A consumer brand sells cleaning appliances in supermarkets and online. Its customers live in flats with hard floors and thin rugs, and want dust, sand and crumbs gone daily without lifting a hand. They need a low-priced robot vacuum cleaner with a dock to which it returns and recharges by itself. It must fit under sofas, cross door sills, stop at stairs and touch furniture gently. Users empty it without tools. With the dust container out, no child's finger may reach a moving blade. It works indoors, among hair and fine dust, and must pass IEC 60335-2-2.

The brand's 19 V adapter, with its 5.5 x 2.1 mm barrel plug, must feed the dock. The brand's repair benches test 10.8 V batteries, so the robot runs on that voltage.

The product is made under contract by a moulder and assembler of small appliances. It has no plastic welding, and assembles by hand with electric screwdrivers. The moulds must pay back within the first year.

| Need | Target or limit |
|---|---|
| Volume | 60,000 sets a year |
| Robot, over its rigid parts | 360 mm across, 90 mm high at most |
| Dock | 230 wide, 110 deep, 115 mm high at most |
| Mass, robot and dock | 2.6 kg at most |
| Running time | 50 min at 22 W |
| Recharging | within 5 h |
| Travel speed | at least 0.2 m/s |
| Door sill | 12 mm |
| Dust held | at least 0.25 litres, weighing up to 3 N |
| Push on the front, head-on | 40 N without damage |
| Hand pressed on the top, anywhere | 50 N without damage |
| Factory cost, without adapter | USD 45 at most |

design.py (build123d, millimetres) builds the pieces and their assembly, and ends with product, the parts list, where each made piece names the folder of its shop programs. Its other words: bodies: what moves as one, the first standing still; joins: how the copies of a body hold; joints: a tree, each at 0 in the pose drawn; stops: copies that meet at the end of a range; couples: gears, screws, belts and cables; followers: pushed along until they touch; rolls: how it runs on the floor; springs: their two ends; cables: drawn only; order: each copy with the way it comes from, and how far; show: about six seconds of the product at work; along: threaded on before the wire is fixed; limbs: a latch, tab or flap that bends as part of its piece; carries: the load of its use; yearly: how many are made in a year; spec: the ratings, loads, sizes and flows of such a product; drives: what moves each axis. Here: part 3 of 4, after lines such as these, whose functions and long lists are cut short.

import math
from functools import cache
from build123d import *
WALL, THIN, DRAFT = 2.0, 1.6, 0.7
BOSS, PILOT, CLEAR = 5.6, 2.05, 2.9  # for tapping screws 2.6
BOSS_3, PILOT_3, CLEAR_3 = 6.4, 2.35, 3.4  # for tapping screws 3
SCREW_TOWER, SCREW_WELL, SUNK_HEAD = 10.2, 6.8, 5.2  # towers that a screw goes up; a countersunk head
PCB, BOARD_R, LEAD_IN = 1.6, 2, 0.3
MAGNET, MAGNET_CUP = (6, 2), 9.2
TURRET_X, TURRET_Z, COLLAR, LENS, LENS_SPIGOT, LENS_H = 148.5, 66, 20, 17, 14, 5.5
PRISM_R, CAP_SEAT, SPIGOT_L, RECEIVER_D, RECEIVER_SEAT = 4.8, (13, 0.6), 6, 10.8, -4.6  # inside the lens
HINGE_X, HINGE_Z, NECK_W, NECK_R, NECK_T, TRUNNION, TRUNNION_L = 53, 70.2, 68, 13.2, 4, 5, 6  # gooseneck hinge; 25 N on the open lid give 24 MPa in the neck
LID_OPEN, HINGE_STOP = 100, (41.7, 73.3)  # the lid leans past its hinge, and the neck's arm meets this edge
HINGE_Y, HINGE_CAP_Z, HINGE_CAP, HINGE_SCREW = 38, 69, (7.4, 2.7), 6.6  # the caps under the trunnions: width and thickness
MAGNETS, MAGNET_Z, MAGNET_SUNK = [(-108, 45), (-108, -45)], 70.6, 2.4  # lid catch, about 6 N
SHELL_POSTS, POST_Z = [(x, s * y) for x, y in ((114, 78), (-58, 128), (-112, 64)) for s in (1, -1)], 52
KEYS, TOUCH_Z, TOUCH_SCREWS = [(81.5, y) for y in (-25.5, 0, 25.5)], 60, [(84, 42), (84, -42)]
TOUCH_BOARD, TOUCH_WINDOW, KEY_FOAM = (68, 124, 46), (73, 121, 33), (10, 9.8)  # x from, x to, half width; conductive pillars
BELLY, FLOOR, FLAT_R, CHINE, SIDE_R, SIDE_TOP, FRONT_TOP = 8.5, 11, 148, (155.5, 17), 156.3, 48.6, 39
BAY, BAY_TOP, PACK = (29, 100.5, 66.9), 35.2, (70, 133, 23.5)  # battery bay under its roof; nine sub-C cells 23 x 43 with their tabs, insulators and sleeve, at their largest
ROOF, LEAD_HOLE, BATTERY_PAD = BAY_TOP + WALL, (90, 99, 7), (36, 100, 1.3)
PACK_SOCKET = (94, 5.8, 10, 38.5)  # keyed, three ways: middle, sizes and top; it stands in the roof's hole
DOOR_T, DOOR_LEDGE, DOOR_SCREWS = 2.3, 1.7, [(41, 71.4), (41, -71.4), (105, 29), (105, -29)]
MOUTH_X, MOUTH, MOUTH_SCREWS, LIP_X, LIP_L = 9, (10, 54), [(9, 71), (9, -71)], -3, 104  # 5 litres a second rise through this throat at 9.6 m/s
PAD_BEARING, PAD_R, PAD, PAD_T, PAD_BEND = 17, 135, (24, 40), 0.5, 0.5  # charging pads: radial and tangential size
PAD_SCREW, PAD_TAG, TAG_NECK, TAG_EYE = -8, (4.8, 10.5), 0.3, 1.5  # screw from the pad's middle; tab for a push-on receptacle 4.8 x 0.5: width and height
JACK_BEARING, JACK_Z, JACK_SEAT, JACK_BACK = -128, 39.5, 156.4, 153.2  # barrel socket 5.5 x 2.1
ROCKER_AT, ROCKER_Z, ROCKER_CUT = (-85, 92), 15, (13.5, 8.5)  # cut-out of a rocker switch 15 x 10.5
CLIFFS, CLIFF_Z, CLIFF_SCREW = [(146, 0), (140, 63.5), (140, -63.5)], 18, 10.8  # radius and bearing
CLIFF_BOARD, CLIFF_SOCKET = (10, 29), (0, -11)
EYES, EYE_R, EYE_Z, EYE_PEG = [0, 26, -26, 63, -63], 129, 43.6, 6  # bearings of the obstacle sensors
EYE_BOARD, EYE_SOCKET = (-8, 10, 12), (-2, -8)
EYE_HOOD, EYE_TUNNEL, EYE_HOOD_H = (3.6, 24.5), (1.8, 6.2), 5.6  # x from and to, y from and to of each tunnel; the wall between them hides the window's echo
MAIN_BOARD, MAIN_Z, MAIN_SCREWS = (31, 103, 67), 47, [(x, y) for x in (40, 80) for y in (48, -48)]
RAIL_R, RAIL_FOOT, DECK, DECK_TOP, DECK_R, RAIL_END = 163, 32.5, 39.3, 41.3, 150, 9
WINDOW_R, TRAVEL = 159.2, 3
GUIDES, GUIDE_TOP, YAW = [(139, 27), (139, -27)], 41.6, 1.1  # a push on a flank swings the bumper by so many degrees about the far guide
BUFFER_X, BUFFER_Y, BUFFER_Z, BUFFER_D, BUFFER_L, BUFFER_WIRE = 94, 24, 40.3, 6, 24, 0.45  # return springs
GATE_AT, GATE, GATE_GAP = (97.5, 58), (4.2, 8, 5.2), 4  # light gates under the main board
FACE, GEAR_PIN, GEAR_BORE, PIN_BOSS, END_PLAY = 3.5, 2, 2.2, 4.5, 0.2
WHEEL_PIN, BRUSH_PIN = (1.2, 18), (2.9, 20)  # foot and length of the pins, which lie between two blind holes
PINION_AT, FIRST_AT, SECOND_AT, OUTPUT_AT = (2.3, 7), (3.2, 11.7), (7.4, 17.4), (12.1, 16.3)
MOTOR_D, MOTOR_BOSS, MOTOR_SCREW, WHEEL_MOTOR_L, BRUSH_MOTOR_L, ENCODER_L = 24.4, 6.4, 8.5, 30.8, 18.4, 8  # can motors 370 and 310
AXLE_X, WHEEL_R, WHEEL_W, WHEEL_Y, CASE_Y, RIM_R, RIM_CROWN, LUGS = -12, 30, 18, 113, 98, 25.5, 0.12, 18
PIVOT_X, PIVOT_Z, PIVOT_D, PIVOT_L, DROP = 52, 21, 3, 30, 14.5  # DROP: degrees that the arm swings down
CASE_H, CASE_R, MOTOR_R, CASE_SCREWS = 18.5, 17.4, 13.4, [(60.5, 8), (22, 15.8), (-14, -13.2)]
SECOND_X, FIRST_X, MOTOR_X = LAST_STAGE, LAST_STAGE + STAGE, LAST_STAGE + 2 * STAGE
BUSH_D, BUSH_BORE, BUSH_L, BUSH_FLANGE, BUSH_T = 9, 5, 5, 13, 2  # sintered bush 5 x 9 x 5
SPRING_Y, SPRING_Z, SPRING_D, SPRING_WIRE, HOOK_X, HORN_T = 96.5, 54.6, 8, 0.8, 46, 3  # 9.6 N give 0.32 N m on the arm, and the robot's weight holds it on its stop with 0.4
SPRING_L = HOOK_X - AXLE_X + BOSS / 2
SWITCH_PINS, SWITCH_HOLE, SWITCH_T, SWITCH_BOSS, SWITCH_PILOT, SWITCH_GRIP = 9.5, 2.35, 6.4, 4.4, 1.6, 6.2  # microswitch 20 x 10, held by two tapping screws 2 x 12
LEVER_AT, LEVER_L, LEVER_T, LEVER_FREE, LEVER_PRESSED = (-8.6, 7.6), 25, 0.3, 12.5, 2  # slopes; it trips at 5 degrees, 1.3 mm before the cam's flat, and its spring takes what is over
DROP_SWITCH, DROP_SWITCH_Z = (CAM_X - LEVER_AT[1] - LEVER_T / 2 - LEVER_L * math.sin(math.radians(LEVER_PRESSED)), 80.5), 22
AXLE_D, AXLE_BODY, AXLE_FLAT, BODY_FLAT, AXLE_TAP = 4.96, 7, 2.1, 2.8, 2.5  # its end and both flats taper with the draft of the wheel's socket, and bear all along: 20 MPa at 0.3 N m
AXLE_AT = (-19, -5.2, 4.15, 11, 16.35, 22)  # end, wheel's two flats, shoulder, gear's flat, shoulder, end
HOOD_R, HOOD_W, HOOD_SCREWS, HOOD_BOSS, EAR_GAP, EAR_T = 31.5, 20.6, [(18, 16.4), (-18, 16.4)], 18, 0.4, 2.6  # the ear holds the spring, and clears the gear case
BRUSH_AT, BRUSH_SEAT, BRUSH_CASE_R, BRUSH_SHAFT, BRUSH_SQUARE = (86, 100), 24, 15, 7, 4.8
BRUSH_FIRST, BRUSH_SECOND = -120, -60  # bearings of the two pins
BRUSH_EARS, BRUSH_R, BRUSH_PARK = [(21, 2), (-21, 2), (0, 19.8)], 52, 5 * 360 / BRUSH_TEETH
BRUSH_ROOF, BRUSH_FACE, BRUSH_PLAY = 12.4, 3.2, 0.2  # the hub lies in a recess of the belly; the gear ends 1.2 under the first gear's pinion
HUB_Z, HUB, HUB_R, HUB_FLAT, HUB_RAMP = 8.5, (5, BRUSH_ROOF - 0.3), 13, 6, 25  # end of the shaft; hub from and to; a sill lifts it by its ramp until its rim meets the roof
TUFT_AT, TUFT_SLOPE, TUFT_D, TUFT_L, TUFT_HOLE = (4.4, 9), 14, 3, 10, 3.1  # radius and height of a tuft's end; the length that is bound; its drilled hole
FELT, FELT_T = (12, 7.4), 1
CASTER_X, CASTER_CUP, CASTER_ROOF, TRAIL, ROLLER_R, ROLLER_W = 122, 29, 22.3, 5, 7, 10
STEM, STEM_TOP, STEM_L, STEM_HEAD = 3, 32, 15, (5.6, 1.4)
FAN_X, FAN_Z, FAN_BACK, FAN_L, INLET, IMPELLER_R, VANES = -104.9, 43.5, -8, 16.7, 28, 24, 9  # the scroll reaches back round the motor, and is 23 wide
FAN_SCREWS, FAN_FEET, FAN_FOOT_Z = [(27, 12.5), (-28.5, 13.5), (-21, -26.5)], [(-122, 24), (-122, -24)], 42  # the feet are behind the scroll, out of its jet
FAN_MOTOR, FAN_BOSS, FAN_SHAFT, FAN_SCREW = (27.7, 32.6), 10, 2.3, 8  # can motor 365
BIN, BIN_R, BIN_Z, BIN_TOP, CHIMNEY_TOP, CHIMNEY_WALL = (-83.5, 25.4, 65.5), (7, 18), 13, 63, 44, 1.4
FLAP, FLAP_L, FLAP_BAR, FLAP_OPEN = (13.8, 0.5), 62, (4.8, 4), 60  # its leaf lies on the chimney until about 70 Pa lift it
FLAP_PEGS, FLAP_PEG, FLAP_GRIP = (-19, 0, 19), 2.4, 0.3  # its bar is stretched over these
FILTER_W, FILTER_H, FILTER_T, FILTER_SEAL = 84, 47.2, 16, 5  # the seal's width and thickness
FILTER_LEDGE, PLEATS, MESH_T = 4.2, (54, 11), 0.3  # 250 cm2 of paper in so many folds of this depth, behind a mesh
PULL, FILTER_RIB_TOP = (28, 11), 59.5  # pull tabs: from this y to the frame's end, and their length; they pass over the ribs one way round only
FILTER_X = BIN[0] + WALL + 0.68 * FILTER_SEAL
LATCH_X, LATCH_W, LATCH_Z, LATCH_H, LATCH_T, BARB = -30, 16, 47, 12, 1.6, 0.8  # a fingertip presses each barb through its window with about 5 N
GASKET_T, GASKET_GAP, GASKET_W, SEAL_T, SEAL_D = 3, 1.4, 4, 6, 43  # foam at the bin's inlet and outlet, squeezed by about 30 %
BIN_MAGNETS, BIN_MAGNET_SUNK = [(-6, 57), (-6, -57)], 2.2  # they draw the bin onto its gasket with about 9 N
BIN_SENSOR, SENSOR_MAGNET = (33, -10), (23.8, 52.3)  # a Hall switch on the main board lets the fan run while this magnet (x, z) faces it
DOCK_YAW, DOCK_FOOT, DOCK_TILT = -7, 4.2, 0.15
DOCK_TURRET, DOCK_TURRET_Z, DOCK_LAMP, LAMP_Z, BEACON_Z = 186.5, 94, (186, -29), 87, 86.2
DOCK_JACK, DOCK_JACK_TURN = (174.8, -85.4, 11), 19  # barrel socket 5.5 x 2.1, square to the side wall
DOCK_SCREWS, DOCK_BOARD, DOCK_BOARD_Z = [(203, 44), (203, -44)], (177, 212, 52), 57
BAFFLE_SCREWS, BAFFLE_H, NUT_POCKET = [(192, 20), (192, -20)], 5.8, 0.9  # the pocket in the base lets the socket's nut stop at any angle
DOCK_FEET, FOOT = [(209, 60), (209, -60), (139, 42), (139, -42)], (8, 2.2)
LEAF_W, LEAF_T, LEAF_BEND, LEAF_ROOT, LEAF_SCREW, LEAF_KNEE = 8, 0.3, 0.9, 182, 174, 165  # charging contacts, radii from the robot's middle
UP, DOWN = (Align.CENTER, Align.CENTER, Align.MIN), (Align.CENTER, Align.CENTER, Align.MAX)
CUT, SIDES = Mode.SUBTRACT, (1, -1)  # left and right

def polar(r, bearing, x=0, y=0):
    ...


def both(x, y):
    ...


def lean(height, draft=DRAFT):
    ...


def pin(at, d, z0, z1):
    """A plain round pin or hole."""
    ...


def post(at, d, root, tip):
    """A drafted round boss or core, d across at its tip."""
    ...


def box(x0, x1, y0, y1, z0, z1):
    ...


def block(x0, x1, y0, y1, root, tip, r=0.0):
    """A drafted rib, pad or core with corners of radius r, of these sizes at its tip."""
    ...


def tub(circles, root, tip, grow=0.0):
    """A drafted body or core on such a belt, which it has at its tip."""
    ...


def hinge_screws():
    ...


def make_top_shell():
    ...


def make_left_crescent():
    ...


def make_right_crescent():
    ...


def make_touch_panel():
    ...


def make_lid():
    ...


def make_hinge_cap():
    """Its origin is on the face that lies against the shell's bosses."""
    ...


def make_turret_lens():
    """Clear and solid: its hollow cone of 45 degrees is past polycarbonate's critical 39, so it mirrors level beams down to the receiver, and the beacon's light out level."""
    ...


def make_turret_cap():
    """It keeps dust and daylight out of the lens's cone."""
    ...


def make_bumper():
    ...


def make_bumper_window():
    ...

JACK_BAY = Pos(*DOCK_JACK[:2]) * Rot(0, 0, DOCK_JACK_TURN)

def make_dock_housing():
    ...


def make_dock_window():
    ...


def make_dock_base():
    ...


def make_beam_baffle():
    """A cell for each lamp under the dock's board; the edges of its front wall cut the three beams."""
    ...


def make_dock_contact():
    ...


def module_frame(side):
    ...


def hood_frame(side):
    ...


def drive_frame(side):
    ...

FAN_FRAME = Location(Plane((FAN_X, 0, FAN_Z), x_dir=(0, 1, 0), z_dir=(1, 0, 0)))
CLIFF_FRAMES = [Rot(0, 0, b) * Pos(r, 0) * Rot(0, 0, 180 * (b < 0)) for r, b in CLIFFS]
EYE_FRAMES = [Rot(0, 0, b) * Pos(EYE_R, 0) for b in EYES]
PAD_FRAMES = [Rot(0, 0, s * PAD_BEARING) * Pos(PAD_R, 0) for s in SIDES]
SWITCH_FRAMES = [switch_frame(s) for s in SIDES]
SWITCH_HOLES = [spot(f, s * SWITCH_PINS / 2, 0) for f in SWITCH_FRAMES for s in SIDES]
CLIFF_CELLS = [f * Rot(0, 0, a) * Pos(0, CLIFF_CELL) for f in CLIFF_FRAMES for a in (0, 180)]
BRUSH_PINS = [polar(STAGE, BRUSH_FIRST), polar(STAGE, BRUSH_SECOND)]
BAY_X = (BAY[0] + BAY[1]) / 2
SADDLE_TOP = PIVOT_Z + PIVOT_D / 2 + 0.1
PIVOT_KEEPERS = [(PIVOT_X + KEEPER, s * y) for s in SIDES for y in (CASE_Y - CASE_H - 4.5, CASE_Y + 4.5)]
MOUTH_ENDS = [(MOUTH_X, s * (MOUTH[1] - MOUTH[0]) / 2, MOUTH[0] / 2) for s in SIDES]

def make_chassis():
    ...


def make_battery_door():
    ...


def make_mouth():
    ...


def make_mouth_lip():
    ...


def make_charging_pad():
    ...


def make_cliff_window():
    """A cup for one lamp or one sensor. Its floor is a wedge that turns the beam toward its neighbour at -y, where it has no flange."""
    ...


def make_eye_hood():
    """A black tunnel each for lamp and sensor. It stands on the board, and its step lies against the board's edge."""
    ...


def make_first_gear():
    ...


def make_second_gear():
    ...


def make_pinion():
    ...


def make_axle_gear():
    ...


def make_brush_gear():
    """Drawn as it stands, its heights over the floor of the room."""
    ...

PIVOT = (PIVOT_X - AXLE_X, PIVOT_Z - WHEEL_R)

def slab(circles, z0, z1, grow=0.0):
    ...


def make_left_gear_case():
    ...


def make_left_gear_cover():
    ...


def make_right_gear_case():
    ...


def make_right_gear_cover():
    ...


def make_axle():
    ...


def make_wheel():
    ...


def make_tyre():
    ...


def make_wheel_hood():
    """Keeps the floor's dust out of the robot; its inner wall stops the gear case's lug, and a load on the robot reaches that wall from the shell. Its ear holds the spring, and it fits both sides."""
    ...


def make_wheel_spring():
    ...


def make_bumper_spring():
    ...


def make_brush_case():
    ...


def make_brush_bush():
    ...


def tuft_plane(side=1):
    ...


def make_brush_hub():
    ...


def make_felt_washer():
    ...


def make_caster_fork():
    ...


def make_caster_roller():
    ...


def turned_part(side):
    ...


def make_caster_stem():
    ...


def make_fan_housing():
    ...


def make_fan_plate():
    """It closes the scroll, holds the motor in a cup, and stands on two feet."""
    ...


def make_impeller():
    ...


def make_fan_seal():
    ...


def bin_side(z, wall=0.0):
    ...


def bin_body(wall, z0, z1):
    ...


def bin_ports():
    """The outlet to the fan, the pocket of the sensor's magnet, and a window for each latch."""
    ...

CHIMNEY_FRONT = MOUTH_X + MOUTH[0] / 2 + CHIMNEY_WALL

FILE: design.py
def make_bin():
    floor, side, slim = BIN_Z + WALL, FILTER_W / 2 + 0.2, lean(BIN_TOP - BIN_Z)
    with BuildPart() as body:
        add(bin_body(0, BIN_Z, BIN_TOP))
        chamfer(body.edges().group_by(Axis.Z)[0], 2.1)  # leads it past the fan's seal
        add(bin_body(WALL, floor, BIN_TOP), mode=CUT)
        ribs = [tub(MOUTH_ENDS, floor, CHIMNEY_TOP, CHIMNEY_WALL)] + [post(p, MAGNET_CUP, floor, BIN_Z + BIN_MAGNET_SUNK + THIN) for p in BIN_MAGNETS]
        ribs += [block(SENSOR_MAGNET[0] - 1.2, BIN[1] - 1, BIN_SENSOR[1] - 4.2, BIN_SENSOR[1] + 4.2, floor, SENSOR_MAGNET[1] + 4.5)]
        ribs += [block(CHIMNEY_FRONT - 0.5, BIN[1] - 1, y - 0.5, y + 0.5, floor, CHIMNEY_TOP + FLAP[1] - FLAP_BAR[1]) for y in FLAP_PEGS]
        ribs += [post((CHIMNEY_FRONT + FLAP_BAR[0] / 2, y), FLAP_PEG, floor, CHIMNEY_TOP + 1.5) for y in FLAP_PEGS]
        face = FILTER_X + FILTER_T + lean(FILTER_RIB_TOP - BIN_Z)
        for s in SIDES:  # the filter's frame is a wedge, which these press with its seal against the rear wall
            ribs += [block(BIN[0] + 0.8, FILTER_X + FILTER_T + slim + 1.2, s * (side + slim), s * (side + slim + 1), floor, BIN_TOP)]
            ribs += [block(face, face + 1, s * (side - 2.5), s * (side + slim + 0.5), floor, FILTER_RIB_TOP)]
        add(ribs)
        add(tub(MOUTH_ENDS, BIN_Z, CHIMNEY_TOP), mode=CUT)
        add(bin_ports() + [pin(p, MAGNET[0] + 0.1, BIN_Z, BIN_Z + BIN_MAGNET_SUNK) for p in BIN_MAGNETS], mode=CUT)
    return body.part


def make_bin_flap():
    """Its origin is on the chimney's front edge."""
    (long, thick), (wide, high) = FLAP, FLAP_BAR
    with BuildPart() as flap:
        with BuildSketch():
            with Locations(((wide - long) / 2, 0)):
                RectangleRounded(long + wide, FLAP_L, 2)
        extrude(amount=thick)
        add(block(0.15, wide - 0.15, 3 - FLAP_L / 2, FLAP_L / 2 - 3, 0, thick - high, 1))
        add([post((wide / 2, y), FLAP_PEG - FLAP_GRIP, thick - high, thick) for y in FLAP_PEGS], mode=CUT)
    return flap.part


def make_bin_cover():
    top, tip, wide = BIN_TOP + WALL, LATCH_Z - LATCH_H - 2, LATCH_W / 2 + 2
    arm = lambda z: bin_side(z, WALL + 0.1)
    wells = [(LATCH_X + s * 6, LATCH_X + s * 26) for s in SIDES]
    with BuildPart() as cover:
        add(bin_body(0, BIN_TOP, top))
        gaps = [box(-90, FILTER_X + FILTER_T + 3, -FILTER_W / 2 - 3, FILTER_W / 2 + 3, 0, BIN_TOP), box(LATCH_X - wide - 1.5, LATCH_X + wide + 1.5, -70, 70, 0, BIN_TOP)]
        add(bin_body(WALL + 0.12, BIN_TOP - 2.8, BIN_TOP) - bin_body(WALL + 1.4, BIN_TOP - 2.8, BIN_TOP) - gaps)
        add([block(min(w) - WALL, max(w) + WALL, -18 - WALL, 18 + WALL, BIN_TOP, top - 14 - WALL, 6 + WALL) for w in wells])  # the bridge between two finger wells is the handle
        add([block(*w, -18, 18, top, top - 14, 6) for w in wells], mode=CUT)
        add([block(LATCH_X - wide, LATCH_X + wide, s * (arm(tip) - LATCH_T), s * arm(tip), BIN_TOP, tip) for s in SIDES])  # each covers its window
        with BuildSketch(Plane.YZ.offset(LATCH_X)):
            Polygon([(arm(z) + out, z) for z, out in ((LATCH_Z - LATCH_H, -0.5), (LATCH_Z - LATCH_H, 0), (LATCH_Z - LATCH_H + 3, BARB), (LATCH_Z, BARB), (LATCH_Z, -0.5))], align=None)
            mirror(about=Plane.YZ)
        extrude(amount=LATCH_W / 2, both=True)
    return cover.part


def make_filter_frame():
    """Its frame has z forward from the clean side."""
    x, y, high = FILTER_W / 2, FILTER_H / 2, FILTER_T + 2
    with BuildPart() as frame:
        add(block(-x + lean(high), x - lean(high), -y + lean(high), y - lean(high), 0, high, 1))
        add(block(-x + 1.8, x - 1.8, -y + 1.8, y - 1.8, high, FILTER_LEDGE), mode=CUT)
        split(bisect_by=Plane((0, -y, FILTER_T - 0.02), z_dir=(0, -lean(1, 2 * DRAFT), 1)), keep=Keep.BOTTOM)
        add([block(s * PULL[0], s * (x - 1.2), y - 1.5, y - 0.4, FILTER_T, FILTER_T + PULL[1]) for s in SIDES])
        add(block(FILTER_SEAL - x, x - FILTER_SEAL, FILTER_SEAL - y, y - FILTER_SEAL, 0, FILTER_LEDGE - 1.2, 2), mode=CUT)  # the clean air gathers here
        pitch = (FILTER_W - 2 * FILTER_SEAL + 1.6) / 4
        with BuildSketch():
            with GridLocations(pitch, 0, 4, 1):
                RectangleRounded(pitch - 2, FILTER_H - 2 * FILTER_SEAL - 0.4, 2)
        extrude(amount=FILTER_LEDGE, mode=CUT)
    return frame.part


PAPER = (FILTER_W - 3.7, FILTER_H - 3.7)


def make_filter_mesh():
    with BuildPart() as mesh:
        with BuildSketch():
            RectangleRounded(*PAPER, 1)
        extrude(amount=MESH_T)
    return mesh.part


def make_filter_seal():
    with BuildPart() as seal:
        with BuildSketch():
            RectangleRounded(FILTER_W - 0.4, FILTER_H - 0.4, 2)
            RectangleRounded(FILTER_W - 0.4 - 2 * FILTER_SEAL, FILTER_H - 0.4 - 2 * FILTER_SEAL, 2, mode=CUT)
        extrude(amount=FILTER_SEAL)
    return seal.part


def make_bin_gasket():
    with BuildPart() as gasket:
        add(slab(MOUTH_ENDS, 0, GASKET_T, GASKET_GAP + GASKET_W))
        add(slab(MOUTH_ENDS, 0, GASKET_T, GASKET_GAP), mode=CUT)
    return gasket.part


def make_battery_pad():
    with BuildPart() as pad:
        with BuildSketch():
            RectangleRounded(*BATTERY_PAD[:2], 3)
        extrude(amount=BATTERY_PAD[2])
    return pad.part


# ---- Boards, bare
def board(x0, x1, half, holes):
    with BuildPart() as plate:
        with BuildSketch():
            with Locations(((x0 + x1) / 2, 0)):
                RectangleRounded(x1 - x0, 2 * half, BOARD_R)
            for x, y, d in holes:
                with Locations((x, y)):
                    Circle(d / 2, mode=CUT)
        extrude(amount=PCB)
    return plate.part


BOARDS = {
    "main": (*MAIN_BOARD, [(*p, CLEAR) for p in MAIN_SCREWS]),
    "touch": (*TOUCH_BOARD, [(*p, CLEAR) for p in TOUCH_SCREWS]),
    "cliff": (-CLIFF_BOARD[0] / 2, CLIFF_BOARD[0] / 2, CLIFF_BOARD[1] / 2, [(0, CLIFF_SCREW, CLEAR)]),
    "eye": (*EYE_BOARD, [(0, 0, CLEAR), (0, EYE_PEG, 1.3)]),
    "dock": (*DOCK_BOARD, [(*p, CLEAR_3) for p in DOCK_SCREWS] + [(*p, CLEAR) for p in BAFFLE_SCREWS]),
}


def make_main_board():
    return board(*BOARDS["main"])


def make_touch_board():
    return board(*BOARDS["touch"])


def make_cliff_board():
    return board(*BOARDS["cliff"])


def make_eye_board():
    return board(*BOARDS["eye"])


def make_dock_board():
    return board(*BOARDS["dock"])


# ---- Bought parts, to their catalogue sizes
def screw(side, top, d):
    with BuildPart() as body:
        add(turned_part(side))
        add([Solid.make_wedge(0.4 * d, 0.45 * d, 0.24 * d, -0.3 * d, 0, 0.7 * d, 0.24 * d, Plane((-0.2 * d, 0.12 * d, top - 0.45 * d), x_dir=(1, 0, 0), z_dir=(0, -1, 0))).rotate(Axis.Z, a) for a in (0, 90)], mode=CUT)  # cross recess
    return body.part


def point(d, length):
    return [(0, -length), (0.1 * d, -length), (d / 2, 0.8 * d - length)]


def make_tapping_screw(d, length):
    return screw([*point(d, length), (d / 2, 0), (0.95 * d, 0), (0.95 * d, 0.48 * d), (0.63 * d, 0.83 * d), (0, 0.83 * d)], 0.83 * d, d)


def make_washer_head_screw(d=2.6, length=6):
    return screw([*point(d, length), (d / 2, 0), (4, 0), (4, 0.7), (2.4, 0.7), (2.4, 1.5), (1.6, 2.3), (0, 2.3)], 2.3, d)


def make_countersunk_screw(d=2.6, length=8):
    return screw([*point(d, length), (d / 2, (d - SUNK_HEAD) / 2), (SUNK_HEAD / 2, 0), (0, 0)], 0, d)


def make_pan_screw(d, length):
    return screw([(0, -length), (0.38 * d, -length), (d / 2, 0.12 * d - length), (d / 2, 0), (d, 0), (d, 0.36 * d), (0.6 * d, 0.82 * d), (0, 0.82 * d)], 0.82 * d, d)


def make_dowel(d, length):
    return turned_part([(0, 0), (0.4 * d, 0), (d / 2, 0.1 * d), (d / 2, length - 0.1 * d), (0.4 * d, length), (0, length)])


def make_magnet():
    r, t = MAGNET[0] / 2, MAGNET[1]
    return turned_part([(0, 0), (r - 0.15, 0), (r, 0.2), (r, t - 0.2), (r - 0.15, t), (0, t)])


def make_bush():
    r, big, flange, end = BUSH_BORE / 2, BUSH_D / 2, BUSH_FLANGE / 2, BUSH_T - BUSH_L
    return turned_part([(r + 0.3, end), (big - 0.3, end), (big, end + 0.3), (big, 0), (flange, 0), (flange, BUSH_T - 0.3), (flange - 0.3, BUSH_T), (r + 0.3, BUSH_T), (r, BUSH_T - 0.3), (r, end + 0.3)])


def make_jack():
    return turned_part([(0, -13), (3.25, -13), (3.25, -8), (4, -8), (4, 0), (5, 0), (5, 2), (2.85, 2), (2.85, -7.5), (1, -7.5), (1, 0.5), (0, 1)])


def make_nut(d, flats, high):
    with BuildPart() as nut:
        with BuildSketch():
            RegularPolygon(flats / 2, 6, major_radius=False)
        extrude(amount=high)
        add(turned_part([(d / 2, 0), (flats / 2, 0), (0.585 * flats, 0.2 * high), (0.585 * flats, 0.8 * high), (flats / 2, high), (d / 2, high)]), mode=Mode.INTERSECT)
    return nut.part


def make_led():
    with BuildPart() as led:
        Cylinder(1.9, 1, align=UP)
        Cylinder(1.5, 5.16, align=UP)
        fillet(led.edges().group_by(Axis.Z)[-1], 1.4)
        with Locations((1.25, 0), (-1.25, 0)):
            Box(0.5, 0.5, 4, align=DOWN)
    return led.part


def make_receiver():
    with BuildPart() as receiver:
        Cylinder(RECEIVER_D / 2, 0.8, align=UP)
        Box(5.3, 4, 2.6, align=UP)
        with Locations((0, 0, 2.6)):
            Sphere(1.6)
    return receiver.part


def make_foot():
    return turned_part([(0, -FOOT[1]), (FOOT[0] / 2 - 1, -FOOT[1]), (FOOT[0] / 2 - 0.4, 0.6 - FOOT[1]), (FOOT[0] / 2, 0), (0, 0)])


def make_key_foam():
    with BuildPart() as pillar:
        Cylinder(KEY_FOAM[0] / 2, KEY_FOAM[1], align=UP)
    return pillar.part


def can_motor(d, length, boss, shaft, screw_at, thread):
    with BuildPart() as motor:
        Cylinder(d / 2, length - 3, align=DOWN)
        fillet(motor.edges().group_by(Axis.Z)[-1], 0.9)
        Cylinder(d / 2 - 0.5, length, align=DOWN)
        Cylinder(boss / 2, 1.8, align=UP)
        add([pin((0, 0), shaft + 0.04, -4, 2)] + [pin((s * screw_at, 0), thread, -3.6, 0) for s in SIDES], mode=CUT)
    return motor.part


def tagged_motor(d, length, *front):
    with BuildPart() as motor:
        add(can_motor(d, length, *front))
        add([pin((0, 0), 7, -length - 1.5, -length)] + [box(s * d / 3 - 0.2, s * d / 3 + 0.2, -1, 1, -length - 3, -length) for s in SIDES])
    return motor.part


def make_wheel_motor():
    end = -WHEEL_MOTOR_L - ENCODER_L
    with BuildPart() as motor:
        add(can_motor(MOTOR_D, WHEEL_MOTOR_L, MOTOR_BOSS, GEAR_PIN, MOTOR_SCREW, 2))
        add([pin((0, 0), MOTOR_D - 2.4, end, -WHEEL_MOTOR_L), box(6, 15, -7, 7, end + 1, end + 5.6)])  # encoder under its cap, and the six-way socket
        add(box(11, 15, -6.4, 6.4, end + 1.6, end + 5), mode=CUT)
    return motor.part


def make_brush_motor():
    return tagged_motor(MOTOR_D, BRUSH_MOTOR_L, MOTOR_BOSS, GEAR_PIN, MOTOR_SCREW, 2)


def make_fan_motor():
    return tagged_motor(*FAN_MOTOR, FAN_BOSS, FAN_SHAFT, FAN_SCREW, 2.5)


def make_motor_shaft(d, length):
    return turned_part([(0, -3.9), (d / 2, -3.9), (d / 2, length - 0.2), (d / 2 - 0.2, length), (0, length)])


def make_battery():
    """Three sticks of three cells in a sleeve, with a socket on its shoulder."""
    wide, long, high = PACK
    with BuildPart() as pack:
        with BuildSketch(Plane.XZ):
            with Locations((0, high / 2)):
                SlotOverall(wide, high)
        extrude(amount=long / 2, both=True)
        chamfer(pack.edges().group_by(Axis.Y)[0] + pack.edges().group_by(Axis.Y)[-1], 0.8)
        x, y, top = PACK_SOCKET[0] - BAY_X, PACK_SOCKET[2] / 2, PACK_SOCKET[3] - BELLY - DOOR_T
        add(box(x - PACK_SOCKET[1] / 2, x + PACK_SOCKET[1] / 2, -y, y, high / 2, top))
        add(box(x - 2.1, x + 2.1, 0.8 - y, y - 0.8, top - 5, top), mode=CUT)
    return pack.part


def make_filter():
    """Pleated paper with sealed edges."""
    x, y, (folds, deep) = PAPER[0] / 2, PAPER[1] / 2, PLEATS
    with BuildPart() as paper:
        with BuildSketch(Plane.XZ):
            fold = [(x * (2 * k / folds - 1), FILTER_LEDGE + (deep - 2.2) * (k % 2)) for k in range(folds + 1)]
            Polygon(fold + [(u, z + 2) for u, z in fold[::-1]], align=None)
        extrude(amount=y, both=True)
        add(box(-x, x, -y, y, FILTER_LEDGE, FILTER_LEDGE + deep) - box(0.6 - x, x - 0.6, 0.6 - y, y - 0.6, 0, FILTER_T))
    return paper.part


def make_tuft():
    root = tuft_plane().from_local_coords((0, 0, TUFT_L - 1))
    with BuildPart() as tuft:
        add(Solid.make_cylinder(TUFT_D / 2, TUFT_L, tuft_plane()))
        for k in range(-2, 3):
            start, tip = root + Vector(0, *polar(0.85, 90 - 72 * k)), Vector(*polar(BRUSH_R, 2.4 * k), 0.5 + 0.5 * (k == 0))
            add(Solid.make_cylinder(0.45, (tip - start).length, Plane(start, z_dir=tip - start)))
    return tuft.part


def make_switch():
    with BuildPart() as case:
        add(box(-9.9, 9.9, -2.9, 7.3, 0, SWITCH_T))
        chamfer(case.edges().filter_by(Axis.Z), 0.4)
        add([box(x - 0.25, x + 0.25, -10.4, -2.9, 1.8, 4.6) for x in (-8, 0.8, 8)])
        add([pin((s * SWITCH_PINS / 2, 0), SWITCH_HOLE, 0, SWITCH_T) for s in SIDES], mode=CUT)
        add([pin(LEVER_AT, 1.3, 1.3, 5.1), box(-3.95, -1.05, 4.5, 7.3, 2.15, 4.25)], mode=CUT)  # the lever's hinge and the plunger's guide
    return case.part

def make_switch_lever():
    with BuildPart() as lever:
        with Locations(Location((*LEVER_AT, SWITCH_T / 2), (0, 0, LEVER_FREE))):
            Cylinder(0.6, 3.6)
            Box(LEVER_L, LEVER_T, 3.6, align=(Align.MIN, Align.CENTER, Align.CENTER))
        add(Solid.make_cylinder(1, 2.55, Plane((-2.5, 6.3, SWITCH_T / 2), z_dir=(0, 1, 0))))  # the plunger follows it
    return lever.part


def make_light_gate():
    """Its origin is on the face that is soldered to the board."""
    with BuildPart() as gate:
        Box(*GATE, align=DOWN)
        add(box(-GATE[0], GATE[0], -GATE_GAP / 2, GATE_GAP / 2, -GATE[2], -1.2), mode=CUT)
    return gate.part


def make_rocker_switch():
    x, y = ROCKER_CUT[0] / 2, ROCKER_CUT[1] / 2
    with BuildPart() as housing:
        Box(15, 10.5, 1.5, align=UP)
        fillet(housing.edges().filter_by(Axis.Z), 1)
        Box(2 * x - 0.3, 2 * y - 0.3, 10.5, align=DOWN)
        with BuildSketch(Plane.XZ):  # snap wedges
            Polygon((x - 0.2, -0.8), (x + 0.55, -2.4), (x - 0.2, -6.8), align=None)
            mirror(about=Plane.YZ)
        extrude(amount=1.9, both=True)
        add([box(tab - 0.4, tab + 0.4, -1.4, 1.4, -16.5, -10.5) for tab in (0, 5)])
        add([box(1.15 - x, x - 1.15, 0.85 - y, y - 0.85, -4, 2), Solid.make_cylinder(0.65, 2 * y - 0.8, Plane((0, 0.4 - y, 0.75), z_dir=(0, 1, 0)))], mode=CUT)
    return housing.part


def make_rocker():
    r, y = ROCKER_CUT[0] / 2 - 1.3, ROCKER_CUT[1] / 2
    with BuildPart() as rocker:
        with BuildSketch(Plane.XZ.shift_origin((0, 0, 0.75)).rotated((0, -11, 0))):
            Circle(r)
            Polygon((-r, -2), (r, -2), (r, 2.1), (0, 1.05), (-r, 2.1), align=None, mode=Mode.INTERSECT)
        extrude(amount=y - 1, both=True)
        add(Solid.make_cylinder(0.6, 2 * y - 0.9, Plane((0, 0.45 - y, 0.75), z_dir=(0, 1, 0))))
    return rocker.part


# ---- Places of the copies, left before right
FLIP, DOCK_FRAME = Rot(180, 0, 0), Rot(0, 0, DOCK_YAW)
MODULES, HOODS, DRIVES = ([frame(s) for s in SIDES] for frame in (module_frame, hood_frame, drive_frame))
BRUSHES = [Pos(0, 0, -FLOOR) * f * Rot(0, 0, -s * BRUSH_PARK) for s, f in zip(SIDES, DRIVES)]
WHEEL_MOTORS = [f * Pos(MOTOR_X, 0) * Rot(0, 0, 90 * s) for s, f in zip(SIDES, MODULES)]
BRUSH_MOTORS = [f * Pos(0, 0, BRUSH_SEAT) * Rot(0, 0, BRUSH_FIRST + 90) * FLIP for f in DRIVES]
FIRSTS, SECONDS = ([f * Pos(x, 0) for f in MODULES] + [f * Pos(*p, BRUSH_SEAT) * FLIP for f in DRIVES] for x, p in zip((FIRST_X, SECOND_X), BRUSH_PINS))
TURRETS = [Pos(TURRET_X, 0, TURRET_Z), DOCK_FRAME * Pos(DOCK_TURRET, 0, DOCK_TURRET_Z)]
JACKS = [Rot(0, 0, JACK_BEARING) * Pos(JACK_SEAT, 0, JACK_Z) * Rot(0, 90, 0), DOCK_FRAME * JACK_BAY * Pos(0, 0, DOCK_JACK[2]) * Rot(90, 0, 0)]
NUTS = [JACKS[0] * Pos(0, 0, JACK_BACK - JACK_SEAT - 4.05) * Rot(0, 0, 90), JACKS[1] * Pos(0, 0, -WALL - 4.06)]
ROCKER_FRAME, DOCK_BOARD_FRAME = Pos(*ROCKER_AT, ROCKER_Z) * FLIP, DOCK_FRAME * Pos(0, 0, DOCK_BOARD_Z + PCB) * FLIP
FILTER_FRAME = Pos(FILTER_X, 0, BIN_Z + WALL) * Rot(0, -DRAFT, 0) * Location(Plane((0, 0, FILTER_H / 2), x_dir=(0, 1, 0), z_dir=(1, 0, 0)))
LEAVES = [DOCK_FRAME * Rot(0, 0, s * PAD_BEARING) * Pos(0, 0, DOCK_FOOT) for s in SIDES]
LAMPS = [DOCK_FRAME * Pos(*DOCK_LAMP, LAMP_Z - 1), DOCK_FRAME * Pos(DOCK_TURRET, 0, BEACON_Z - 1)]
CASTER, FORWARD = Pos(CASTER_X, 0), Rot(0, 90, 0)
ROLLER = CASTER * Pos(-TRAIL, 0, ROLLER_R) * Rot(90, 0, 0)

if __name__ == "__main__":
    short_screw, screw_8, long_screw = make_tapping_screw(2.6, 6), make_tapping_screw(2.6, 8), make_tapping_screw(3, 10)
    switch_screw, contact_screw, contact_nut, hinge_cap = make_tapping_screw(2, 12), make_pan_screw(2, 5), make_nut(2, 4, 1.6), make_hinge_cap()
    washer_head, sunk_screw, m2, m25, m25_long = make_washer_head_screw(), make_countersunk_screw(), make_pan_screw(2, 4), make_pan_screw(2.5, 5), make_pan_screw(2.5, 6)
    pinion, first_gear, second_gear, axle_gear, brush_gear = make_pinion(), make_first_gear(), make_second_gear(), make_axle_gear(), make_brush_gear()
    axle, wheel, tyre, hood, bush, wheel_motor, brush_motor = make_axle(), make_wheel(), make_tyre(), make_wheel_hood(), make_bush(), make_wheel_motor(), make_brush_motor()
    shaft, gear_pin, brush_pin, pivot_pin = make_motor_shaft(GEAR_PIN, PINION_AT[1]), make_dowel(GEAR_PIN, WHEEL_PIN[1]), make_dowel(GEAR_PIN, BRUSH_PIN[1]), make_dowel(PIVOT_D, PIVOT_L)
    brush_case, hub, tuft, felt, wheel_spring, bumper_spring = make_brush_case(), make_brush_hub(), make_tuft(), make_felt_washer(), make_wheel_spring(), make_bumper_spring()
    lens, cap, magnet, jack, nut, led, foot, key_foam = make_turret_lens(), make_turret_cap(), make_magnet(), make_jack(), make_nut(8, 13, 4), make_led(), make_foot(), make_key_foam()
    switch, lever, gate, pad, leaf = make_switch(), make_switch_lever(), make_light_gate(), make_charging_pad(), make_dock_contact()
    eye_hood, screw_14 = make_eye_hood(), make_tapping_screw(2.6, 14)
    brush_bush, cliff_window, cliff_board, eye_board = make_brush_bush(), make_cliff_window(), make_cliff_board(), make_eye_board()
    assembly = Compound(children=[
        Pos() * make_chassis(),  # Chassis-1
        Pos() * make_top_shell(),  # Top shell-1
        Pos() * make_left_crescent(),  # Left crescent-1
        Pos() * make_right_crescent(),  # Right crescent-1
        Pos() * make_touch_panel(),  # Touch panel-1
        Pos() * make_lid(),  # Lid-1
        *[Pos(*p, MAGNET_Z + z) * magnet for z in (-MAGNET_SUNK, MAGNET_SUNK - MAGNET[1]) for p in MAGNETS],  # Magnet
        *[Pos(*p, HINGE_CAP_Z) * hinge_cap for p in both(HINGE_X, HINGE_Y)],  # Hinge cap
        *[Pos(*p, HINGE_CAP_Z - HINGE_CAP[1]) * FLIP * screw_8 for p in hinge_screws()],  # Hinge screw
        *[Pos(*p, POST_Z - WALL) * FLIP * long_screw for p in SHELL_POSTS],  # Shell screw
        *[f * lens for f in TURRETS],  # Turret lens
        *[f * Pos(0, 0, LENS_H) * cap for f in TURRETS],  # Turret cap
        TURRETS[0] * Pos(0, 0, RECEIVER_SEAT - 0.8) * make_receiver(),  # Infrared receiver-1
        Pos(0, 0, TOUCH_Z) * make_touch_board(),  # Touch board-1
        *[Pos(*p, TOUCH_Z + PCB) * key_foam for p in KEYS],  # Key foam
        *[Pos(*p, TOUCH_Z) * FLIP * screw_8 for p in TOUCH_SCREWS],  # Touch board screw
        Pos() * make_bumper(),  # Bumper rail-1
        Pos() * make_bumper_window(),  # Bumper window-1
        *[Pos(*p, GUIDE_TOP) * washer_head for p in GUIDES],  # Guide screw
        *[Pos(BUFFER_X, s * BUFFER_Y, BUFFER_Z) * FORWARD * bumper_spring for s in SIDES],  # Bumper spring
        *[f * switch for f in SWITCH_FRAMES],  # Microswitch
        *[f * lever for f in SWITCH_FRAMES],  # Microswitch lever
        *[Pos(*p, DROP_SWITCH_Z + SWITCH_T) * switch_screw for p in SWITCH_HOLES],  # Switch screw
        MODULES[0] * make_left_gear_case(),  # Left gear case-1
        MODULES[1] * make_right_gear_case(),  # Right gear case-1
        MODULES[0] * make_left_gear_cover(),  # Left gear cover-1
        MODULES[1] * make_right_gear_cover(),  # Right gear cover-1
        *[f * Pos(x, s * y, CASE_H + WALL) * screw_8 for s, f in zip(SIDES, MODULES) for x, y in CASE_SCREWS],  # Gear cover screw
        *[f * p * bush for f in MODULES for p in (Pos(0, 0, WALL), Pos(0, 0, CASE_H) * FLIP)],  # Axle bush
        *[f * Pos(x, 0, WHEEL_PIN[0]) * gear_pin for f in MODULES for x in (FIRST_X, SECOND_X)],  # Gear pin
        *[f * Pos(*PIVOT, (CASE_H - PIVOT_L) / 2) * Pos(0, (s - 1) * PIVOT[1]) * pivot_pin for s, f in zip(SIDES, MODULES)],  # Pivot pin
        *[Pos(*p, SADDLE_TOP) * washer_head for p in PIVOT_KEEPERS],  # Pivot screw
        *[f * wheel_motor for f in WHEEL_MOTORS],  # Wheel motor
        *[f * shaft for f in WHEEL_MOTORS],  # Wheel motor shaft
        *[f * brush_motor for f in BRUSH_MOTORS],  # Brush motor
        *[f * shaft for f in BRUSH_MOTORS],  # Brush motor shaft
        *[f * Pos(s * MOTOR_SCREW, 0, WALL) * m2 for f in WHEEL_MOTORS + BRUSH_MOTORS for s in SIDES],  # Motor screw
        *[f * pinion for f in WHEEL_MOTORS + BRUSH_MOTORS],  # Pinion
        *[f * first_gear for f in FIRSTS],  # First gear
        *[f * second_gear for f in SECONDS],  # Second gear
        *[f * axle_gear for f in MODULES],  # Axle gear
        *[f * axle for f in MODULES],  # Axle
        *[f * wheel for f in MODULES],  # Wheel
        *[f * tyre for f in MODULES],  # Tyre
        *[f * Pos(0, 0, AXLE_AT[0] - THIN) * FLIP * m25_long for f in MODULES],  # Wheel screw
        *[f * hood for f in HOODS],  # Wheel hood
        *[f * Pos(*p, HOOD_BOSS + WALL) * screw_8 for f in HOODS for p in HOOD_SCREWS],  # Hood screw
        *[Pos(HOOK_X - SPRING_L, s * SPRING_Y, SPRING_Z) * FORWARD * wheel_spring for s in SIDES],  # Wheel spring
        *[Pos(AXLE_X, s * SPRING_Y, SPRING_Z + SPRING_D / 2 + 0.1) * washer_head for s in SIDES],  # Spring screw
        *[f * brush_case for f in DRIVES],  # Brush case
        *[f * Pos(*p, BRUSH_SEAT) * screw_8 for f in DRIVES for p in BRUSH_EARS],  # Brush case screw
        *[f * Pos(*p, BRUSH_PIN[0]) * brush_pin for f in DRIVES for p in BRUSH_PINS],  # Brush pin
        *[f * brush_bush for f in BRUSHES],  # Brush bush
        *[f * brush_gear for f in BRUSHES],  # Brush gear
        *[f * Pos(0, 0, BRUSH_ROOF - FELT_T) * felt for f in BRUSHES],  # Felt washer
        *[f * hub for f in BRUSHES],  # Brush hub
        *[f * Rot(0, 0, a) * tuft for f in BRUSHES for a in (0, 180)],  # Tuft
        *[f * Pos(0, 0, HUB_Z - 1.2) * FLIP * screw_8 for f in BRUSHES],  # Brush screw
        CASTER * make_caster_fork(),  # Caster fork-1
        CASTER * Pos(0, 0, STEM_TOP) * make_caster_stem(),  # Caster stem-1
        ROLLER * make_caster_roller(),  # Caster roller-1
        ROLLER * Pos(0, 0, -8) * make_dowel(GEAR_PIN, 16),  # Roller pin-1
        FAN_FRAME * make_fan_housing(),  # Fan housing-1
        FAN_FRAME * make_fan_plate(),  # Fan plate-1
        FAN_FRAME * make_fan_motor(),  # Fan motor-1
        FAN_FRAME * make_motor_shaft(FAN_SHAFT, 12),  # Fan motor shaft-1
        FAN_FRAME * make_impeller(),  # Impeller-1
        FAN_FRAME * Pos(0, 0, FAN_L) * make_fan_seal(),  # Fan seal-1
        *[FAN_FRAME * Pos(s * FAN_SCREW, 0, WALL) * m25 for s in SIDES],  # Fan motor screw
        *[FAN_FRAME * Pos(*p, FAN_BACK - WALL) * FLIP * screw_8 for p in FAN_SCREWS],  # Fan plate screw
        *[Pos(*p, FAN_FOOT_Z + WALL) * screw_8 for p in FAN_FEET],  # Fan screw
        Pos() * make_bin(),  # Bin-1
        Pos() * make_bin_cover(),  # Bin cover-1
        Pos(CHIMNEY_FRONT, 0, CHIMNEY_TOP) * make_bin_flap(),  # Bin flap-1
        Pos(SENSOR_MAGNET[0], BIN_SENSOR[1], SENSOR_MAGNET[1]) * FORWARD * magnet,  # Sensor magnet-1
        FILTER_FRAME * make_filter_frame(),  # Filter frame-1
        FILTER_FRAME * make_filter(),  # Filter-1
        FILTER_FRAME * Pos(0, 0, FILTER_LEDGE + PLEATS[1]) * make_filter_mesh(),  # Filter mesh-1
        FILTER_FRAME * Pos(0, 0, -FILTER_SEAL) * make_filter_seal(),  # Filter seal-1
        *[Pos(*p, BIN_Z + z) * magnet for z in (-BIN_MAGNET_SUNK, BIN_MAGNET_SUNK - MAGNET[1]) for p in BIN_MAGNETS],  # Bin magnet
        Pos(0, 0, FLOOR) * make_bin_gasket(),  # Bin gasket-1
        Pos() * make_mouth(),  # Mouth-1
        Pos(LIP_X, 0) * make_mouth_lip(),  # Mouth lip-1
        *[Pos(*p, BELLY - WALL) * FLIP * screw_8 for p in MOUTH_SCREWS],  # Mouth screw
        Pos(BAY_X, 0, BELLY + DOOR_T) * make_battery(),  # Battery-1
        Pos(BAY_X, 0, BAY_TOP - BATTERY_PAD[2]) * make_battery_pad(),  # Battery pad-1
        Pos() * make_battery_door(),  # Battery door-1
        *[Pos(*p, BELLY) * FLIP * sunk_screw for p in DOOR_SCREWS],  # Door screw
        Pos(0, 0, MAIN_Z) * make_main_board(),  # Main board-1
        *[Pos(*p, MAIN_Z + PCB) * screw_8 for p in MAIN_SCREWS],  # Main board screw
        *[Pos(*p, MAIN_Z) * gate for p in both(*GATE_AT)],  # Light gate
        *[f * cliff_window for f in CLIFF_CELLS],  # Cliff window
        *[f * Pos(0, 0, CLIFF_Z) * cliff_board for f in CLIFF_FRAMES],  # Cliff board
        *[f * Pos(0, CLIFF_SCREW, CLIFF_Z + PCB) * screw_8 for f in CLIFF_FRAMES],  # Cliff screw
        *[f * Pos(0, 0, EYE_Z) * eye_board for f in EYE_FRAMES],  # Obstacle board
        *[f * Pos(0, 0, EYE_Z + PCB) * eye_hood for f in EYE_FRAMES],  # Obstacle hood
        *[f * Pos(0, 0, EYE_Z + PCB + EYE_HOOD_H) * screw_14 for f in EYE_FRAMES],  # Obstacle screw
        *[f * Pos(0, 0, BELLY - PAD_T) * pad for f in PAD_FRAMES],  # Charging pad
        *[f * Pos(PAD_SCREW, 0, BELLY - PAD_T) * FLIP * short_screw for f in PAD_FRAMES],  # Pad screw
        ROCKER_FRAME * make_rocker_switch(),  # Power switch-1
        ROCKER_FRAME * make_rocker(),  # Power rocker-1
        *[f * jack for f in JACKS],  # Charging socket
        *[f * nut for f in NUTS],  # Socket nut
        DOCK_FRAME * make_dock_housing(),  # Dock housing-1
        DOCK_FRAME * make_dock_window(),  # Dock window-1
        DOCK_FRAME * make_dock_base(),  # Dock base-1
        DOCK_BOARD_FRAME * make_dock_board(),  # Dock board-1
        DOCK_FRAME * make_beam_baffle(),  # Beam baffle-1
        *[DOCK_FRAME * Pos(*p, DOCK_BOARD_Z - BAFFLE_H) * FLIP * screw_14 for p in BAFFLE_SCREWS],  # Baffle screw
        *[f * leaf for f in LEAVES],  # Dock contact
        *[f * Pos(LEAF_SCREW, 0, -WALL) * FLIP * contact_screw for f in LEAVES],  # Contact screw
        *[f * Pos(LEAF_SCREW, 0, LEAF_T) * contact_nut for f in LEAVES],  # Contact nut
        LAMPS[0] * led,  # Dock lamp-1
        LAMPS[1] * led,  # Beacon lamp-1
        *[DOCK_FRAME * Pos(*p, DOCK_BOARD_Z - WALL) * FLIP * long_screw for p in DOCK_SCREWS],  # Dock screw
        *[DOCK_FRAME * Pos(*p, FOOT[1]) * foot for p in DOCK_FEET],  # Dock foot
    ])


# ---- The product
def made(name, material, finish, **more):
    return {name: {"folder": name.lower().replace(" ", "_"), "material": material, "finish": finish, **more}}


def bought(names, what, **more):
    return {name: {"bought": what, **more} for name in names.split(", ")}


def motor(name, what, grams, screw_at, thread, pitch):
    holes = [{"male": False, "d": thread, "pitch": pitch, "from": [s * screw_at, 0, 0], "to": [s * screw_at, 0, -3.6]} for s in SIDES]
    return bought(name, what, material="steel", finish="zinc steel", grams=grams, threads=holes) | bought(name + " shaft", what, material="steel", finish="steel", grams=0.27 if thread == 2 else 0.5)


def cutting(length, start=0):
    return [{"male": True, "d": 2.6, "pitch": -1.17, "from": [0, 0, start], "to": [0, 0, -length]}]


def copies(name, *numbers):
    return [f"{name}-{n}" for n in numbers or [1]]


def xyz(frame, *point):
    return [round(v, 2) + 0.0 for v in (frame * Pos(*point)).position]


def way(frame, *direction):
    return [round(v, 4) + 0.0 for v in (frame * Pos(*direction)).position - frame.position]


def hinge(name, on, moves, frame, **more):
    return {"name": name, "type": "hinge", "on": on, "moves": moves, "at": xyz(frame, 0, 0, 0), "axis": way(frame, 0, 0, 1), **more}


def put(names, come, travel=30):
    return {"put": names if isinstance(names, list) else [names], "from": list(come), "travel": travel}


def group(name, first, *steps):
    return {"group": name, "steps": [{"put": first if isinstance(first, list) else [first]}, *steps]}


def minus(v):
    return [-c for c in v]


GLOSS, MATT, SILVER, SMOKE, WHITE = "#0a0a0c plastic", "#17171a plastic", "silver paint", "#0e0d11 plastic", "#ecebe4 plastic"
MICROSWITCH, POWER_SWITCH = "subminiature microswitch 20 x 10 with spring lever 25, 0.3 N, 0.1 A 30 V, tabs 2.8", "rectangular rocker switch 15 x 10.5, cut-out 13.5 x 8.5, 1-pole, 6 A 125 V"
ABOVE, BELOW, AHEAD, BEHIND, NAMES = (0, 0, 1), (0, 0, -1), (1, 0, 0), (-1, 0, 0), ("left", "right")
ALONG_Y, BIN_LIFT, DOCK_AWAY = Rot(-90, 0, 0), 80, 300

pieces = {}
for name in ("Chassis", "Battery door", "Mouth", "Left gear case", "Right gear case", "Left gear cover", "Right gear cover", "Wheel", "Wheel hood", "Brush case", "Brush hub", "Dock housing", "Dock base", "Filter frame",
             "Obstacle hood", "Beam baffle"):
    pieces |= made(name, "ABS", MATT)
for names, material, finish in (
        ("Top shell", "ABS", SILVER), ("Bumper rail", "ABS", "#dcdde4 paint"), ("Left crescent, Right crescent, Lid, Turret cap", "ABS", GLOSS), ("Touch panel", "PC", SMOKE),
        ("Bumper window, Dock window", "ABS", SMOKE),  # a grade that passes infrared
        ("Turret lens, Cliff window", "PC", "clear"), ("Bin flap", "silicone", "grey rubber"), ("Filter mesh", "fabric", "#e8e8e4 fabric"), ("Bin, Bin cover", "ABS", "clear"), ("Fan housing, Fan plate, Impeller", "ABS", WHITE),
        ("Pinion, Second gear, Brush bush, Hinge cap", "acetal (POM)", WHITE), ("First gear, Axle gear, Brush gear, Caster roller", "PA6", "#d9d2b8 plastic"), ("Caster fork", "acetal (POM)", MATT),
        ("Tyre", "rubber NR", "black rubber"), ("Mouth lip", "TPE", "grey rubber"), ("Fan seal, Filter seal, Bin gasket, Battery pad", "foam", "#303030 foam"), ("Felt washer", "felt", "grey felt"),
        ("Caster stem", "cold-heading steel C10C", "zinc steel"), ("Wheel spring", "spring steel", "steel"), ("Bumper spring", "stainless steel 304", "stainless steel"), ("Charging pad", "brass C260", "nickel"),
        ("Main board, Touch board, Cliff board, Obstacle board, Dock board", "FR4", "#1d6b3a plastic")):
    for name in names.split(", "):
        pieces |= made(name, material, finish)
pieces |= made("Axle", "free-cutting steel 11SMnPb30", "blackened steel", threads=[{"male": False, "d": AXLE_TAP, "pitch": 0.45, "from": [0, 0, AXLE_AT[0]], "to": [0, 0, AXLE_AT[0] + 6]}])
pieces |= made("Dock contact", "phosphor bronze", "nickel", flexible=True)
pieces |= motor("Wheel motor", "brushed DC motor 370, 12 V 6500 rpm 3 W, with knurled shaft and magnetic encoder", 56, MOTOR_SCREW, 2, 0.4)
pieces |= motor("Brush motor", "brushed DC motor 310, 12 V 10000 rpm 1.5 W, with knurled shaft", 28, MOTOR_SCREW, 2, 0.4)
pieces |= motor("Fan motor", "brushed DC motor 365, 12 V 20000 rpm 20 W, with knurled shaft", 58, FAN_SCREW, 2.5, 0.45)
pieces |= bought("Hinge screw, Touch board screw, Gear cover screw, Hood screw, Brush case screw, Brush screw, Fan plate screw, Fan screw, Mouth screw, Main board screw, Cliff screw", "TAPPING 2.6x8")
pieces |= bought("Pad screw", "TAPPING 2.6x6") | bought("Obstacle screw, Baffle screw", "TAPPING 2.6x14") | bought("Switch screw", "TAPPING 2x12") | bought("Shell screw, Dock screw", "TAPPING 3x10")
pieces |= bought("Guide screw, Pivot screw, Spring screw", "washer-head tapping screw 2.6 x 6, flange 8", material="steel", finish="zinc steel", grams=0.6, threads=cutting(6))
pieces |= bought("Door screw", "countersunk tapping screw 2.6 x 8", material="steel", finish="blackened steel", grams=0.35, threads=cutting(8, -1.3))
pieces |= bought("Motor screw", "ISO7045 M2x4") | bought("Fan motor screw", "ISO7045 M2.5x5") | bought("Wheel screw", "ISO7045 M2.5x6") | bought("Contact screw", "ISO7045 M2x5")  # all with a locking patch
pieces |= bought("Gear pin", "ISO2338 2x18") | bought("Brush pin", "ISO2338 2x20")
pieces |= bought("Roller pin", "smooth axle pin 2 h9 x 16, knurled over 2 at one end", material="steel", finish="steel", grams=0.39) | bought("Pivot pin", "centre-grooved pin ISO 8742 3 x 30", material="steel", finish="steel", grams=1.66)
pieces |= bought("Magnet, Bin magnet, Sensor magnet", "MAGNET 6x2") | bought("Charging socket", "JACK 5.5x2.1", finish=GLOSS) | bought("Socket nut", "ISO4035 M8x1") | bought("Contact nut", "ISO4032 M2")
pieces |= bought("Dock lamp", "LED 3", finish="#18a060 plastic") | bought("Beacon lamp", "LED 3", finish="clear")  # the beacon is an infrared one of this size
pieces |= bought("Axle bush", "flanged sintered bush 5 x 9 x 5, flange 13 x 2", material="sintered bronze SINT-A50, oil-soaked", finish="bronze", grams=2.36)
pieces |= bought("Microswitch", MICROSWITCH, material="pbt", finish="black plastic", grams=1.6) | bought("Microswitch lever", MICROSWITCH, material="stainless steel 301", finish="stainless steel", grams=0.25)
pieces |= bought("Light gate", "slotted light gate 8 x 4.2 x 5.2, gap 4, phototransistor output", material="pbt", finish="black plastic", grams=0.2)
pieces |= bought("Power switch", POWER_SWITCH, material="pa66", finish="black plastic", grams=1.4) | bought("Power rocker", POWER_SWITCH, material="pa66", finish="black plastic", grams=0.5)
pieces |= bought("Battery", "NiMH battery pack 10.8 V 2100 mAh, nine sub-C cells, 133 x 70 x 23.5 at most, with thermistor, thermal fuse and three-way socket", material="steel", finish="#2a8f4a plastic", grams=420)
pieces |= bought("Infrared receiver", "infrared receiver module 38 kHz, 3.3 V", material="epoxy", finish="black plastic", grams=0.4)
pieces |= bought("Key foam", "conductive foam pillar 10 x 13", material="foam", finish="grey foam", grams=0.1)
pieces |= bought("Filter", "pleated filter element 80 x 43.5 x 11, class E10", material="paper", finish="white paper", grams=4)
pieces |= bought("Tuft", "nylon bristle tuft 3 x 48", material="nylon", finish="#303034 plastic", grams=0.25, flexible=True)
pieces |= bought("Dock foot", "self-adhesive rubber foot 8 x 2.2, 1 kg", material="rubber", finish="black rubber", grams=0.11)

bodies = {
    "chassis": ["Chassis-1"], "lid": ["Lid-1", *copies("Magnet", 3, 4)],
    "bin": ["Bin-1", "Bin cover-1", "Bin flap-1", "Filter frame-1", "Filter-1", "Filter mesh-1", "Filter seal-1", "Sensor magnet-1", *copies("Bin magnet", 3, 4)],
    "bumper": ["Bumper rail-1", "Bumper window-1"],
    "caster": ["Caster fork-1", "Caster stem-1", "Roller pin-1"], "roller": ["Caster roller-1"], "impeller": ["Impeller-1", "Fan motor shaft-1"], "rocker": ["Power rocker-1"],
    "dock": ["Dock base-1", "Dock housing-1", "Dock window-1", "Dock board-1", "Dock lamp-1", "Beacon lamp-1", "Turret lens-2", "Turret cap-2", "Charging socket-2", "Socket nut-2",
             *copies("Dock contact", 1, 2), *copies("Contact screw", 1, 2), *copies("Contact nut", 1, 2), *copies("Dock screw", 1, 2), *copies("Dock foot", 1, 2, 3, 4),
             "Beam baffle-1", *copies("Baffle screw", 1, 2)],
}
joins = [[a, b, "glue"] for a, b in (
    ("Left crescent-1", "Top shell-1"), ("Right crescent-1", "Top shell-1"), ("Touch panel-1", "Top shell-1"), ("Turret lens-1", "Top shell-1"), ("Turret lens-2", "Dock housing-1"),
    ("Turret cap-1", "Turret lens-1"), ("Turret cap-2", "Turret lens-2"), ("Infrared receiver-1", "Turret lens-1"), ("Beacon lamp-1", "Dock housing-1"), ("Dock lamp-1", "Dock housing-1"),
    ("Dock window-1", "Dock housing-1"), ("Bumper window-1", "Bumper rail-1"), ("Filter-1", "Filter frame-1"), ("Filter seal-1", "Filter frame-1"), ("Fan seal-1", "Fan housing-1"), ("Bin gasket-1", "Chassis-1"), ("Battery pad-1", "Chassis-1"),
    ("Filter mesh-1", "Filter-1"), ("Sensor magnet-1", "Bin-1"), *[(f"Magnet-{n}", "Top shell-1" if n < 3 else "Lid-1") for n in (1, 2, 3, 4)], *[(f"Bin magnet-{n}", "Chassis-1" if n < 3 else "Bin-1") for n in (1, 2, 3, 4)],
    *[(c, "Touch board-1") for c in copies("Key foam", 1, 2, 3)], *[(c, "Dock base-1") for c in copies("Dock foot", 1, 2, 3, 4)])]
joins += [[c, "Chassis-1", "press"] for c in copies("Brush bush", 1, 2)] + [[c, "Main board-1", "solder"] for c in copies("Light gate", 1, 2)] + [["Bin flap-1", "Bin-1", "press"]]
joins += [["Caster stem-1", "Caster fork-1", "press"], ["Roller pin-1", "Caster fork-1", "press"], ["Impeller-1", "Fan motor shaft-1", "press"], ["Bin cover-1", "Bin-1", "snap"], ["Power switch-1", "Chassis-1", "snap"]]
joints = [
    {"name": "dock", "type": "slide", "on": "chassis", "moves": "dock", "at": [DOCK_TURRET, 0, 0], "axis": [1, 0, 0], "range": [0, DOCK_AWAY], "loose": True},
    hinge("lid", "chassis", "lid", Pos(HINGE_X, 0, HINGE_Z) * ALONG_Y, range=[0, LID_OPEN], holds_by="hand"),  # magnets hold it shut, and its weight holds it open on the stop
    {"name": "bin", "type": "slide", "on": "chassis", "moves": "bin", "at": [LATCH_X, 0, BIN_Z], "axis": [0, 0, 1], "range": [0, BIN_LIFT], "after": {"lid": LID_OPEN}, "comes_out": True, "holds_by": "hand"},  # magnets hold it down
    {"name": "bumper", "type": "turn-slide", "on": "chassis", "moves": "bumper", "at": [GUIDES[0][0], 0, DECK], "axis": [-1, 0, 0], "about": [0, 0, 1],
     "range": {"slide": [0, TRAVEL], "turn": [-YAW, YAW]}, "after": {"bumper.slide": 0.6}},  # as it swings about one guide, its middle goes back 0.6
    hinge("caster", "chassis", "caster", CASTER), hinge("caster roller", "caster", "roller", ROLLER * FLIP), hinge("fan", "chassis", "impeller", FAN_FRAME),
    hinge("power", "chassis", "rocker", ROCKER_FRAME * Pos(0, 0, 0.75) * ALONG_Y, range=[0, 22], holds_by=["Power rocker-1", "Power switch-1"]),
]
stops = [{"joint": "lid", "at": at, "between": ["Lid-1", "Top shell-1"]} for at in (0, LID_OPEN)] + [{"joint": "bumper.slide", "at": at, "between": ["Bumper rail-1", "Chassis-1"]} for at in (0, TRAVEL)]
stops.append({"joint": "bin", "at": 0, "between": ["Bin-1", "Chassis-1"]})
limbs = [{"name": "flap", "of": "Bin flap-1", "box": [[-FLAP[0] - 1, -FLAP_L, -0.1], [-0.1, FLAP_L, 1]], "at": [CHIMNEY_FRONT, 0, CHIMNEY_TOP + FLAP[1] / 2], "axis": [0, 1, 0], "range": [0, FLAP_OPEN]}]
drives = [{"joint": "fan", "by": ["Fan motor-1", "Fan motor shaft-1"], "rated": 0.006, "peak": 0.014, "speed": 90000}]  # 1.3 A and 3 A; at 38 m/s the vanes give about 860 Pa
couples, followers, springs, modules = [], [], [], []
